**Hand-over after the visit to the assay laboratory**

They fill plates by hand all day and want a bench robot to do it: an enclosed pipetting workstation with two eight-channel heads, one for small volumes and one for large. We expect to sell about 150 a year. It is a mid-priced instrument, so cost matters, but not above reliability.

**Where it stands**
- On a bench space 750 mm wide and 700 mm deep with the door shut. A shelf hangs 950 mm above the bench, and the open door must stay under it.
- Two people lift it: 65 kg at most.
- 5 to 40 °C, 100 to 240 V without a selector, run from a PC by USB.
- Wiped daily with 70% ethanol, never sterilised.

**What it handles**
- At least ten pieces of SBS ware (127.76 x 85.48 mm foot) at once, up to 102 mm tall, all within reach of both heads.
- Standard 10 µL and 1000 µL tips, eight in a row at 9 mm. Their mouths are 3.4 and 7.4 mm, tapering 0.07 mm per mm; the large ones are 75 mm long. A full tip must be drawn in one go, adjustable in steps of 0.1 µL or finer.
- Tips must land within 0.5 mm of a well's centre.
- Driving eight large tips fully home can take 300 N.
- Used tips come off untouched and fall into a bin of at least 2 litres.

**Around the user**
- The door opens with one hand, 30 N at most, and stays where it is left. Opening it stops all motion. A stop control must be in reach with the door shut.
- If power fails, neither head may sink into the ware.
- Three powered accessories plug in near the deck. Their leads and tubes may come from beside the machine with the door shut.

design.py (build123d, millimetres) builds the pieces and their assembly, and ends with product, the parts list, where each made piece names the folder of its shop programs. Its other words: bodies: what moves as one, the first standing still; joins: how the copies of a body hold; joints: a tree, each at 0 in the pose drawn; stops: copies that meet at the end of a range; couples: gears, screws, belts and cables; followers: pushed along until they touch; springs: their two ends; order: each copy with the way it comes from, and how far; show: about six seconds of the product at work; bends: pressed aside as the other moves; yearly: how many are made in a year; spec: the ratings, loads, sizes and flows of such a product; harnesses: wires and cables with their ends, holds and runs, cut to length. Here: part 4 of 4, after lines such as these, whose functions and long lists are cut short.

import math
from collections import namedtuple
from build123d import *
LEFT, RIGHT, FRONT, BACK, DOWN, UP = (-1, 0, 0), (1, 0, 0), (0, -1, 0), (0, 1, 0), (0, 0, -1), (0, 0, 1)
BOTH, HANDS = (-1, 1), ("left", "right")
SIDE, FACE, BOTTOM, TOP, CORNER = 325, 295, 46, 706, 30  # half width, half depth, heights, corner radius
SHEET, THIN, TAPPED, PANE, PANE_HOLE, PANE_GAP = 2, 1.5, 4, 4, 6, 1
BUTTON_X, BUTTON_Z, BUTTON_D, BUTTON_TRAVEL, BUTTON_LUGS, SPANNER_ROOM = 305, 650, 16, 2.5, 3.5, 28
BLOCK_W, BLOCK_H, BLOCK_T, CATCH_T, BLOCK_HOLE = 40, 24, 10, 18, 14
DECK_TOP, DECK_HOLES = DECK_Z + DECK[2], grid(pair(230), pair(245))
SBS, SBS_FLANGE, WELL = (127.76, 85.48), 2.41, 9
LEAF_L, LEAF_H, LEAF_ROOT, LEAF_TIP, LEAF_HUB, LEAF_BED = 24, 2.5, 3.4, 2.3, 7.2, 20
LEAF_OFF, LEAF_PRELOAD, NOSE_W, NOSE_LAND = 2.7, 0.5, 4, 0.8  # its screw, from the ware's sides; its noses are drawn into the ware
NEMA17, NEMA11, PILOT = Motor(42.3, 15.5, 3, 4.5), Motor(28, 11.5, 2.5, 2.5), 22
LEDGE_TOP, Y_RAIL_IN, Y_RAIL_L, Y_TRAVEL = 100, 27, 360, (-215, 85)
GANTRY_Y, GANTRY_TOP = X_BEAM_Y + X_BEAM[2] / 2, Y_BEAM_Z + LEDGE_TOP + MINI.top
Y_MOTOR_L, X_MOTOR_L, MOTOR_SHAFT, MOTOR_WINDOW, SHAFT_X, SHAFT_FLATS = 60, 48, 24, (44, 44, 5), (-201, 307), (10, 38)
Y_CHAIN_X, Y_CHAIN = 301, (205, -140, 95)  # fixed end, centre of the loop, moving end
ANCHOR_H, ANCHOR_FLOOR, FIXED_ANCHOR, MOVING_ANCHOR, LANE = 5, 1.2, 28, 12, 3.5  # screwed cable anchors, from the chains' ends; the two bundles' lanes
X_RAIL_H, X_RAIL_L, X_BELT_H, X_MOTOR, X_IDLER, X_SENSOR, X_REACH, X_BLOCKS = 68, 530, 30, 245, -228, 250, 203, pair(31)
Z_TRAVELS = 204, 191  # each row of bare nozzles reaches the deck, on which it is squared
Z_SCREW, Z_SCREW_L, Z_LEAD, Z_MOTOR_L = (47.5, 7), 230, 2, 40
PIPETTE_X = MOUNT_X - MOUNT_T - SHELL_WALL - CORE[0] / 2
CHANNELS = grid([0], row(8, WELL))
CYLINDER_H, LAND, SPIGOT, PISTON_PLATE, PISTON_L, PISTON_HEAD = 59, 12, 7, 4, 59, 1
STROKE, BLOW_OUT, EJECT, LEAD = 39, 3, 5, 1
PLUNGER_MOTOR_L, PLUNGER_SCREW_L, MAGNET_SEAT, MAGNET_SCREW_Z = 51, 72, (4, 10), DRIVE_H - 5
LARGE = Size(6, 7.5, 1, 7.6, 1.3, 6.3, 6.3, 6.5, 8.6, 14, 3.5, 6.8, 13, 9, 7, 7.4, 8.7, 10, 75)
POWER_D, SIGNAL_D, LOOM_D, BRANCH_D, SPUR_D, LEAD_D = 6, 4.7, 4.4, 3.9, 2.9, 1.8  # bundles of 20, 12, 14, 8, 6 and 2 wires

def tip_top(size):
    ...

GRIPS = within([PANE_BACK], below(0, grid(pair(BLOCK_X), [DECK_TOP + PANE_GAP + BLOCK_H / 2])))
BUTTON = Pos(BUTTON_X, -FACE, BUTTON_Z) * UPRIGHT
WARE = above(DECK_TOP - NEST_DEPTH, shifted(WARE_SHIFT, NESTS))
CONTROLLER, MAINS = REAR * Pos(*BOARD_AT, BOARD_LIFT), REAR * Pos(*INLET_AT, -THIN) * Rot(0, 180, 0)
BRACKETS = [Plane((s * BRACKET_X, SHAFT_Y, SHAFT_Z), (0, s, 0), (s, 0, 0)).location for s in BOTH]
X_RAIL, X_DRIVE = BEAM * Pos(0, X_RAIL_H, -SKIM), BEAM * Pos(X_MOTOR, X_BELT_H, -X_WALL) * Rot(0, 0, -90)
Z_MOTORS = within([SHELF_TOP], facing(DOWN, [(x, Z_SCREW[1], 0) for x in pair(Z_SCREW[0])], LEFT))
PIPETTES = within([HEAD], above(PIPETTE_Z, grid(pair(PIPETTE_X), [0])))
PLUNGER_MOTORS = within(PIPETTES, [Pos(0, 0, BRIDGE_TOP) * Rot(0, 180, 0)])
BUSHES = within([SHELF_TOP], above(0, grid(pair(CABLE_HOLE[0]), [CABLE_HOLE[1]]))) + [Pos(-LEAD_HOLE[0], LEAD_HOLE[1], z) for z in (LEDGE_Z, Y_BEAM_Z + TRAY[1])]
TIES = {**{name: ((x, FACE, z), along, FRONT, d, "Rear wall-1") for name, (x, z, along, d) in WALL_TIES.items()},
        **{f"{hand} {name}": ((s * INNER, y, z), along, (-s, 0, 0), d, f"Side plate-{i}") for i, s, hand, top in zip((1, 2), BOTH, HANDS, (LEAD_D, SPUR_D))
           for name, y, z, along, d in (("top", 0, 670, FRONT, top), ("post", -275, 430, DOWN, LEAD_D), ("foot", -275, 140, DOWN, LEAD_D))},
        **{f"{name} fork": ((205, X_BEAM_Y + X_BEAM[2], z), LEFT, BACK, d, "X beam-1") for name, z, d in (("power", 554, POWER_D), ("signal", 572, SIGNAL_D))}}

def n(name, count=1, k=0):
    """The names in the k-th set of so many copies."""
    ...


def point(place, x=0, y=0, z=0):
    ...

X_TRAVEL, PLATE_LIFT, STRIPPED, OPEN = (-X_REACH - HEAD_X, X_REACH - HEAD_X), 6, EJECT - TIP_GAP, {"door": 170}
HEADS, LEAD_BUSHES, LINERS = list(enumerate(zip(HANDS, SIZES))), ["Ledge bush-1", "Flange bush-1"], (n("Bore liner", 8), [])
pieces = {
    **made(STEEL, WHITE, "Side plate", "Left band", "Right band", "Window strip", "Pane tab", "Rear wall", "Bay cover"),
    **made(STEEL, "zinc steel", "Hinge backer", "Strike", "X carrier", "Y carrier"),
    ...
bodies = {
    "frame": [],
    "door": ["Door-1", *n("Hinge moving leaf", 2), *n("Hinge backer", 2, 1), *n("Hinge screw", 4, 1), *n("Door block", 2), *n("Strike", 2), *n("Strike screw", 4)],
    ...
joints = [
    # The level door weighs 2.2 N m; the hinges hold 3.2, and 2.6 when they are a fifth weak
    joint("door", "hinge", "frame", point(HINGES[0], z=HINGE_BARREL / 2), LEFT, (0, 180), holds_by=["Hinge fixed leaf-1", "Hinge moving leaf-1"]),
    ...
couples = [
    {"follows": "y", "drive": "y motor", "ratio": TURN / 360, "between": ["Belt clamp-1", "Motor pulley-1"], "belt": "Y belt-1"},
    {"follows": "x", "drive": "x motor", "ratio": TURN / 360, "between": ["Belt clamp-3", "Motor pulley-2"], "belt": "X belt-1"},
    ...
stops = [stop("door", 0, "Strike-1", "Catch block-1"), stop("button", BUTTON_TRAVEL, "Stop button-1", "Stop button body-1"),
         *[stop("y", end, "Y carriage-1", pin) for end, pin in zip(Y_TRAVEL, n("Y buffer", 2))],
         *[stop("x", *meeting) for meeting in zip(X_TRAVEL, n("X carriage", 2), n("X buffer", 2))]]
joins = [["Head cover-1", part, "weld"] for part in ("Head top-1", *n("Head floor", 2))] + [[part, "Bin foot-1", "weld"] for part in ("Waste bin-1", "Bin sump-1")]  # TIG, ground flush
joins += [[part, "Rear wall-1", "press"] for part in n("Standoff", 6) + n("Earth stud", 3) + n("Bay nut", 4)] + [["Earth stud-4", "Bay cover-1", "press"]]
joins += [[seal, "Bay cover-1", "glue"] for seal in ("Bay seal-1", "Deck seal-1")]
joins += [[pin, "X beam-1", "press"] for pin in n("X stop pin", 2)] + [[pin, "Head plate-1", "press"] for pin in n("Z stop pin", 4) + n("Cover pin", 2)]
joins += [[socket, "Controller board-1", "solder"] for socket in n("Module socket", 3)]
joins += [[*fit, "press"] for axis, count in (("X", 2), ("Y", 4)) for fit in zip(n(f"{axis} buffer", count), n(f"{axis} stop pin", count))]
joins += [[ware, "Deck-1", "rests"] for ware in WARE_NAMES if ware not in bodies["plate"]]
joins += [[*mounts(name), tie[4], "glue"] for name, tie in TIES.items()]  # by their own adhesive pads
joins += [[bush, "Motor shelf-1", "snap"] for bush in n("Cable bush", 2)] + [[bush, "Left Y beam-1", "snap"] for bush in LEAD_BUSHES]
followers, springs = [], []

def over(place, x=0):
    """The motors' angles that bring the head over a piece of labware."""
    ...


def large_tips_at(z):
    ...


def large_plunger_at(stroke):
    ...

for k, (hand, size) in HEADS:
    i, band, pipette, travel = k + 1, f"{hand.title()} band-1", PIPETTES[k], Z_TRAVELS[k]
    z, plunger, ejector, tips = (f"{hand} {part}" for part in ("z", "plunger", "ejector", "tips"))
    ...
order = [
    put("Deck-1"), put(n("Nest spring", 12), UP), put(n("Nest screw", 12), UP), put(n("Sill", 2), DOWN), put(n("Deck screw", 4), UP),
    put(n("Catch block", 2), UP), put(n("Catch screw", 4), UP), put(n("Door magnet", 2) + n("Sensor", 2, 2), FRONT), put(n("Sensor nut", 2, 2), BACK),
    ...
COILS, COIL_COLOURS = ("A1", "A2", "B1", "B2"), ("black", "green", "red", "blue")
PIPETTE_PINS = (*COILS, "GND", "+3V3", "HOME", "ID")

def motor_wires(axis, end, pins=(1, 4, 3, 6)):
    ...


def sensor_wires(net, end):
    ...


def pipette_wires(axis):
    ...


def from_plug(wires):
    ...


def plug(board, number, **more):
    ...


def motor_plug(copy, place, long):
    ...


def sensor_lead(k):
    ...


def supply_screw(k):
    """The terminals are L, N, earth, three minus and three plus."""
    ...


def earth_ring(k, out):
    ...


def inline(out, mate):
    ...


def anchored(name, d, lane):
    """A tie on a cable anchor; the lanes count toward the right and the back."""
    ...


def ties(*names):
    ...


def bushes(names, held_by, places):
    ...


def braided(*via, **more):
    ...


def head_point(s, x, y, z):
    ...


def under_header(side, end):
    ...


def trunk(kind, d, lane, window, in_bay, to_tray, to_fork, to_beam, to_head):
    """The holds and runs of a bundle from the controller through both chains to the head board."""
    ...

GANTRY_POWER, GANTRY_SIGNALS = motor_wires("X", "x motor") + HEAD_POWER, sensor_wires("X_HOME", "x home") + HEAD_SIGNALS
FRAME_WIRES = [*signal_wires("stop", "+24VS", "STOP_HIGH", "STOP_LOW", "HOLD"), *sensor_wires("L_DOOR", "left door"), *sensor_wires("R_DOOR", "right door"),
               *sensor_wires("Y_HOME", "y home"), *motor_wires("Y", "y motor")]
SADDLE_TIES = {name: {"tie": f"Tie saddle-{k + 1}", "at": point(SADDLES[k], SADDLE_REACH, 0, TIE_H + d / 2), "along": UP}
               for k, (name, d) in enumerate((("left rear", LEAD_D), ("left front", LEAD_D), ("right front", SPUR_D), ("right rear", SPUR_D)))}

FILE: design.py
POWER_HOLDS, POWER_RUNS = trunk("power", POWER_D, LANE, 17, (135, 140, 55), (190, (225, 287, 520), (290, 280, 510)),
                                (171, (Y_CHAIN_X + LANE, 140, 544), (Y_CHAIN_X + LANE, 162, 559), (288, 174, 559), (230, 139, 554)), (100, (178, 142, 580)),
                                (93, (24, GANTRY_Y + LANE, 656), (44, GANTRY_Y + LANE, 670), (44, 96, 670), (30, 82, 652)))
SIGNAL_HOLDS, SIGNAL_RUNS = trunk("signal", SIGNAL_D, -LANE, 7, (140, 155, 70), (100, (268, 278, 502)),
                                  (152, (Y_CHAIN_X - LANE, 137, 545), (Y_CHAIN_X - LANE, 151, 560), (284, 161, 560), (264, 151, 560), (230, 138, 572)), (95, (180, 130, 603)),
                                  (76, (21, GANTRY_Y - LANE, 657), (33, GANTRY_Y - LANE, 671), (31, 95, 670), (20, 82, 652)))
harnesses = [
    *[{"name": f"Mains {net}", "after": "Inlet nut-1", "runs": [["inlet", 100, "supply"]], "wires": [[net, "inlet.1", "supply.1", f"0.75 mm2 {colour}", 2.2]],
       "ends": {"inlet": {"on": "Mains inlet-1", "by": "flag", "at": point(MAINS, 0, y, -29), "out": LEFT}, "supply": supply_screw(k)}}
      for k, (net, colour, y) in enumerate((("L", "brown", 14), ("N", "blue", 0)))],
    {"name": "Earth", "after": "Inlet nut-1", "runs": [["inlet", 80, "stud"], ["bond", 54, "supply"]],
     "ends": {"inlet": {"on": "Mains inlet-1", "by": "flag", "at": point(MAINS, 0, -14, -29), "out": LEFT}, "supply": supply_screw(2),
              "stud": earth_ring(1, LEFT), "bond": earth_ring(2, UP)},
     "wires": [["PE", "inlet.1", "stud.1", "0.75 mm2 green-yellow"], ["PE", "bond.1", "supply.1", "0.75 mm2 green-yellow"]]},
    {"name": "Cover earth", "after": "Bay screw-1", "ends": {"wall": earth_ring(3, RIGHT), "cover": earth_ring(4, UP)},
     "runs": [["wall", 115, (155, 262, 498), "cover"]], "wires": [["PE", "wall.1", "cover.1", "0.75 mm2 green-yellow"]]},
    {"name": "24 V", "after": "Inlet nut-1", "ends": {"minus": supply_screw(5), "plus": supply_screw(6), "controller": plug("Controller board-1", 1)},
     "holds": {"fork": {"at": (75, 272, 185), "along": LEFT}},
     "runs": [["minus", 50, "fork"], ["plus", 40, "fork"], {"via": ["fork", 123, (20, 268, 192), (-30, 258, 202), "controller"], "cover": "twisted", "dressed": True}],
     "wires": [["VIN", "plus.1", "controller.1", "AWG18 red", 7.5], ["GND", "minus.1", "controller.2", "AWG18 black", 7.5]]},
    {"name": "Frame", "after": "Wall screw-1", "wires": from_plug(FRAME_WIRES),
     "ends": {"plug": plug("Controller board-1", 2, fitted_in_place=True), "y motor": motor_plug("Y motor-1", BRACKETS[0], Y_MOTOR_L),
              "y home": sensor_lead(1), "left door": sensor_lead(5), "right door": sensor_lead(6),
              "stop": {"on": "Stop button body-1", "by": "solder", "at": point(BUTTON, z=-33), "out": BACK, "row": RIGHT, "pitch": BUTTON_LUGS}},
     "holds": {**ties(*[name for name in TIES if not name.startswith(("power", "signal"))]), **SADDLE_TIES, **bushes(("ledge", "flange"), LEAD_BUSHES, BUSHES[2:])},
     "runs": [["plug", 140, (-120, 262, 335), "bay", 65, "wall", 80, "y drive", 90, (-226, 270, 550), "y motor"], ["y drive", 155, (-275, 235, 530), "y home"],
              ["wall", 170, (-135, 290, 620), "wall left", 145, (-305, 278, 636), "left rear"],
              ["wall", 170, (-105, 290, 620), "wall top", 155, "wall right", 155, "wall end", 80, (305, 278, 636), "right rear"],
              *[{"via": [f"{hand} rear", 275, *under_header(s, 1), f"{hand} top", 275, *under_header(s, -1)[::-1], f"{hand} front"], "dressed": True} for s, hand in zip(BOTH, HANDS)],
              ["left front", 86, "ledge", 96, "flange", 53, "left post"], ["right front", 80, (314, -255, 632), (306, -240, 642), "stop"],
              {"via": ["right front", 237, (318, -290.5, 620), (318, -290.5, 470), "right post"], "dressed": True},
              *[[f"{hand} post", 291, f"{hand} foot", long, (s * 290, -250, 106), f"{hand} door"] for s, hand, long in zip(BOTH, HANDS, (95, 85))]]},
    {"name": "Gantry power", "after": "Wall screw-1", "wires": from_plug(GANTRY_POWER), "holds": POWER_HOLDS, "runs": [*POWER_RUNS, ["power fork", 70, (188, 142, 535), "x motor"]],
     "ends": {"plug": plug("Controller board-1", 3), "x motor": motor_plug("X motor-1", X_DRIVE, X_MOTOR_L), "head": plug("Head board-1", 1)}},
    {"name": "Gantry signals", "after": "Wall screw-1", "wires": from_plug(GANTRY_SIGNALS), "holds": SIGNAL_HOLDS, "runs": [*SIGNAL_RUNS, ["signal fork", 36, "x home"]],
     "ends": {"plug": plug("Controller board-1", 8), "x home": inline(LEFT, "X sensor.plug"), "head": plug("Head board-1", 2)}},
    {"name": "X sensor", "after": "Wall screw-1", "wires": from_plug(sensor_wires("X_HOME", "sensor")), "runs": [["plug", 45, (X_SENSOR + 6, 134, 576), "sensor"]],
     "ends": {"plug": inline(RIGHT, "Gantry signals.x home"), "sensor": sensor_lead(2)}},
]
for k, (s, hand) in enumerate(zip(BOTH, HANDS)):
    side, letter, board, slider = hand.title(), hand[0].upper(), f"Pipette board-{k + 1}", f"{hand} slider"
    harnesses += [
        {"name": f"{side} Z motor", "after": "X carrier screw-1", "wires": from_plug(motor_wires(f"{letter}Z", "motor")), "runs": [["plug", 65, head_point(s, 30, -28, 310), "motor"]],
         "ends": {"plug": plug("Head board-1", 3 + k, keyed="labelled"), "motor": motor_plug(f"Z motor-{k + 1}", Z_MOTORS[k], Z_MOTOR_L)}},
        {"name": f"{side} Z sensor", "after": "X carrier screw-1", "wires": from_plug(sensor_wires(f"{letter}Z_HOME", "sensor")),
         "runs": [["plug", 100, head_point(s, 5, 46, 283), head_point(s, 30, 72, 265), "sensor"]], "ends": {"plug": plug("Head board-1", 5 + k, keyed="labelled"), "sensor": sensor_lead(k + 3)}},
        {"name": f"{side} pipette", "after": f"Pipette screw-{3 * k + 1}",
         "wires": [[net if net == pin else f"{net}>{pin}", *rest] for pin, (net, *rest) in zip(PIPETTE_PINS, from_plug(pipette_wires(f"{letter}P")))],
         "ends": {"plug": plug("Head board-1", 7 + k, keyed="labelled"), "pipette": plug(board, 1, keyed="labelled")},
         "holds": {**bushes(["bush"], [f"Cable bush-{k + 1}"], BUSHES[k:]), **anchored(slider, BRANCH_D, -LANE)},
         "runs": [["plug", 75, head_point(s, 38, -25, 298), "bush"], braided("bush", 312, head_point(s, 60, -25, 125), head_point(s, 62, -5, 110), head_point(s, 64, 14, 125), slider),
                  [slider, 145, head_point(s, 60, -8, 252), head_point(s, 36, -31, 215), "pipette"]]},
        {"name": f"{side} plunger motor", "after": f"Board screw-{2 * k + 1}", "runs": [["motor", 40, "plug"]],
         "ends": {"motor": {"on": f"Plunger motor-{k + 1}", "by": "lead", "at": point(PLUNGER_MOTORS[k], 0, -NEMA11.side / 2, 6 - PLUNGER_MOTOR_L), "out": FRONT}, "plug": plug(board, 2)},
         "wires": [[coil, f"motor.{pin + 1}", f"plug.{pin + 1}", f"AWG26 {colour}", 0.67] for pin, (coil, colour) in enumerate(zip(COILS, COIL_COLOURS))]}]


def act(name, moves, span, grip, at, by, curve):
    return {"act": name, "joint": moves, "from": span[0], "to": span[1], "grip": grip, "at": at, "hold": "Deck-1", "by": by, "curve": curve, "source": "worked"}


DOOR_HELD = [*n("Door magnet", 2), *zip(n("Hinge fixed leaf", 2), n("Hinge moving leaf", 2)), "friction inside the bought hinges"]
DOOR_GRIP, NEST_GRIP = point(GRIPS[1], z=-PANE - BLOCK_T / 2), ["Nest spring-8", "Microplate-2"]
spec = {
    "size": [660, 610, 710], "grams": 57000, "volts": 230, "watts": 180, "range_c": [5, 40], "wetted": ["Small tip-1", "Large tip-1"], "meets": ["water", "ethanol"],
    "mates": [["Deck-1", "SBS nest"], ["Small nozzle-1", "tip cone 10"], ["Large nozzle-1", "tip cone 1000"], ["Large cylinder block-1", "pitch 9"]],
    "work": [{"drive": "x motor", "by": "motor", "out": "x", "travel": 2 * X_REACH, "newtons": 20, "rated": 550},
             {"drive": "y motor", "by": "motor", "out": "y", "travel": Y_TRAVEL[1] - Y_TRAVEL[0], "newtons": 35, "rated": 650},
             *[{"drive": f"{hand} {axis} motor", "by": "motor", "out": f"{hand} {axis}", "travel": travel, "newtons": force, "rated": torque}
               for hand, z_travel in zip(HANDS, Z_TRAVELS) for axis, travel, force, torque in (("z", z_travel, 300, 420), ("plunger", STROKE + BLOW_OUT + EJECT, 100, 120))]],
    "flows": [{"of": "air", "bar": 0.1, "in": point(PIPETTES[1], *CHANNELS[0], SPIGOT + 2), "out": point(PIPETTES[1], *CHANNELS[0], tip_top(LARGE) - LARGE.seat + 1), "bore": 3}],
    "loads": [{"on": "Large cylinder block-1", "newtons": 300, "way": UP, "at": point(PIPETTES[1])}],
    "acts": [act("door", "door", (0, 170), "Door block-2", DOOR_GRIP, DOOR_HELD, [[0, 18], [2, 9], [90, 15], [170, 10]]),
             act("plate in nest", "plate", (PLATE_LIFT, 0), "Microplate-2", point(WARE[7], z=10), [NEST_GRIP], [[PLATE_LIFT, 0], [LEAF_H, 0], [NOSE_LAND, 11], [0, 3]]),
             act("shut the door", "door", (170, 0), "Door block-2", DOOR_GRIP, DOOR_HELD, [[170, 8], [90, 3], [2, 8], [0, -1]]),
             act("key press", "button", (0, BUTTON_TRAVEL), "Stop button-1", point(BUTTON, z=2.3), ["the spring of the bought button"], [[0, 2], [BUTTON_TRAVEL, 4]]),
             act("pull stuck tips off", "right tips", (0, STRIPPED), "Large tip-1", point(PIPETTES[1], *CHANNELS[0], tip_top(LARGE) - 20), [["Large tip-1", "Large nozzle-1"]], [[0, 38], [0.5, 0], [STRIPPED, 0]])],
}
product = {
    "name": "Dual-head automated pipetting workstation", "yearly": 150,
    "pieces": pieces, "bodies": bodies, "joins": joins, "joints": joints, "couples": couples, "stops": stops, "followers": followers, "springs": springs,
    "bends": [NEST_GRIP], "order": order, "harnesses": harnesses, "spec": spec,
    "show": [{"move": move, "seconds": 0.75} for move in (
        over(WARE[5], -PIPETTE_X), large_tips_at(DECK_TOP + 4), large_plunger_at(8), large_tips_at(TOP),
        over(WARE[6], WELL / 2 - PIPETTE_X), large_tips_at(DECK_TOP + 3), large_plunger_at(-BLOW_OUT), large_tips_at(TOP), OPEN)],
}
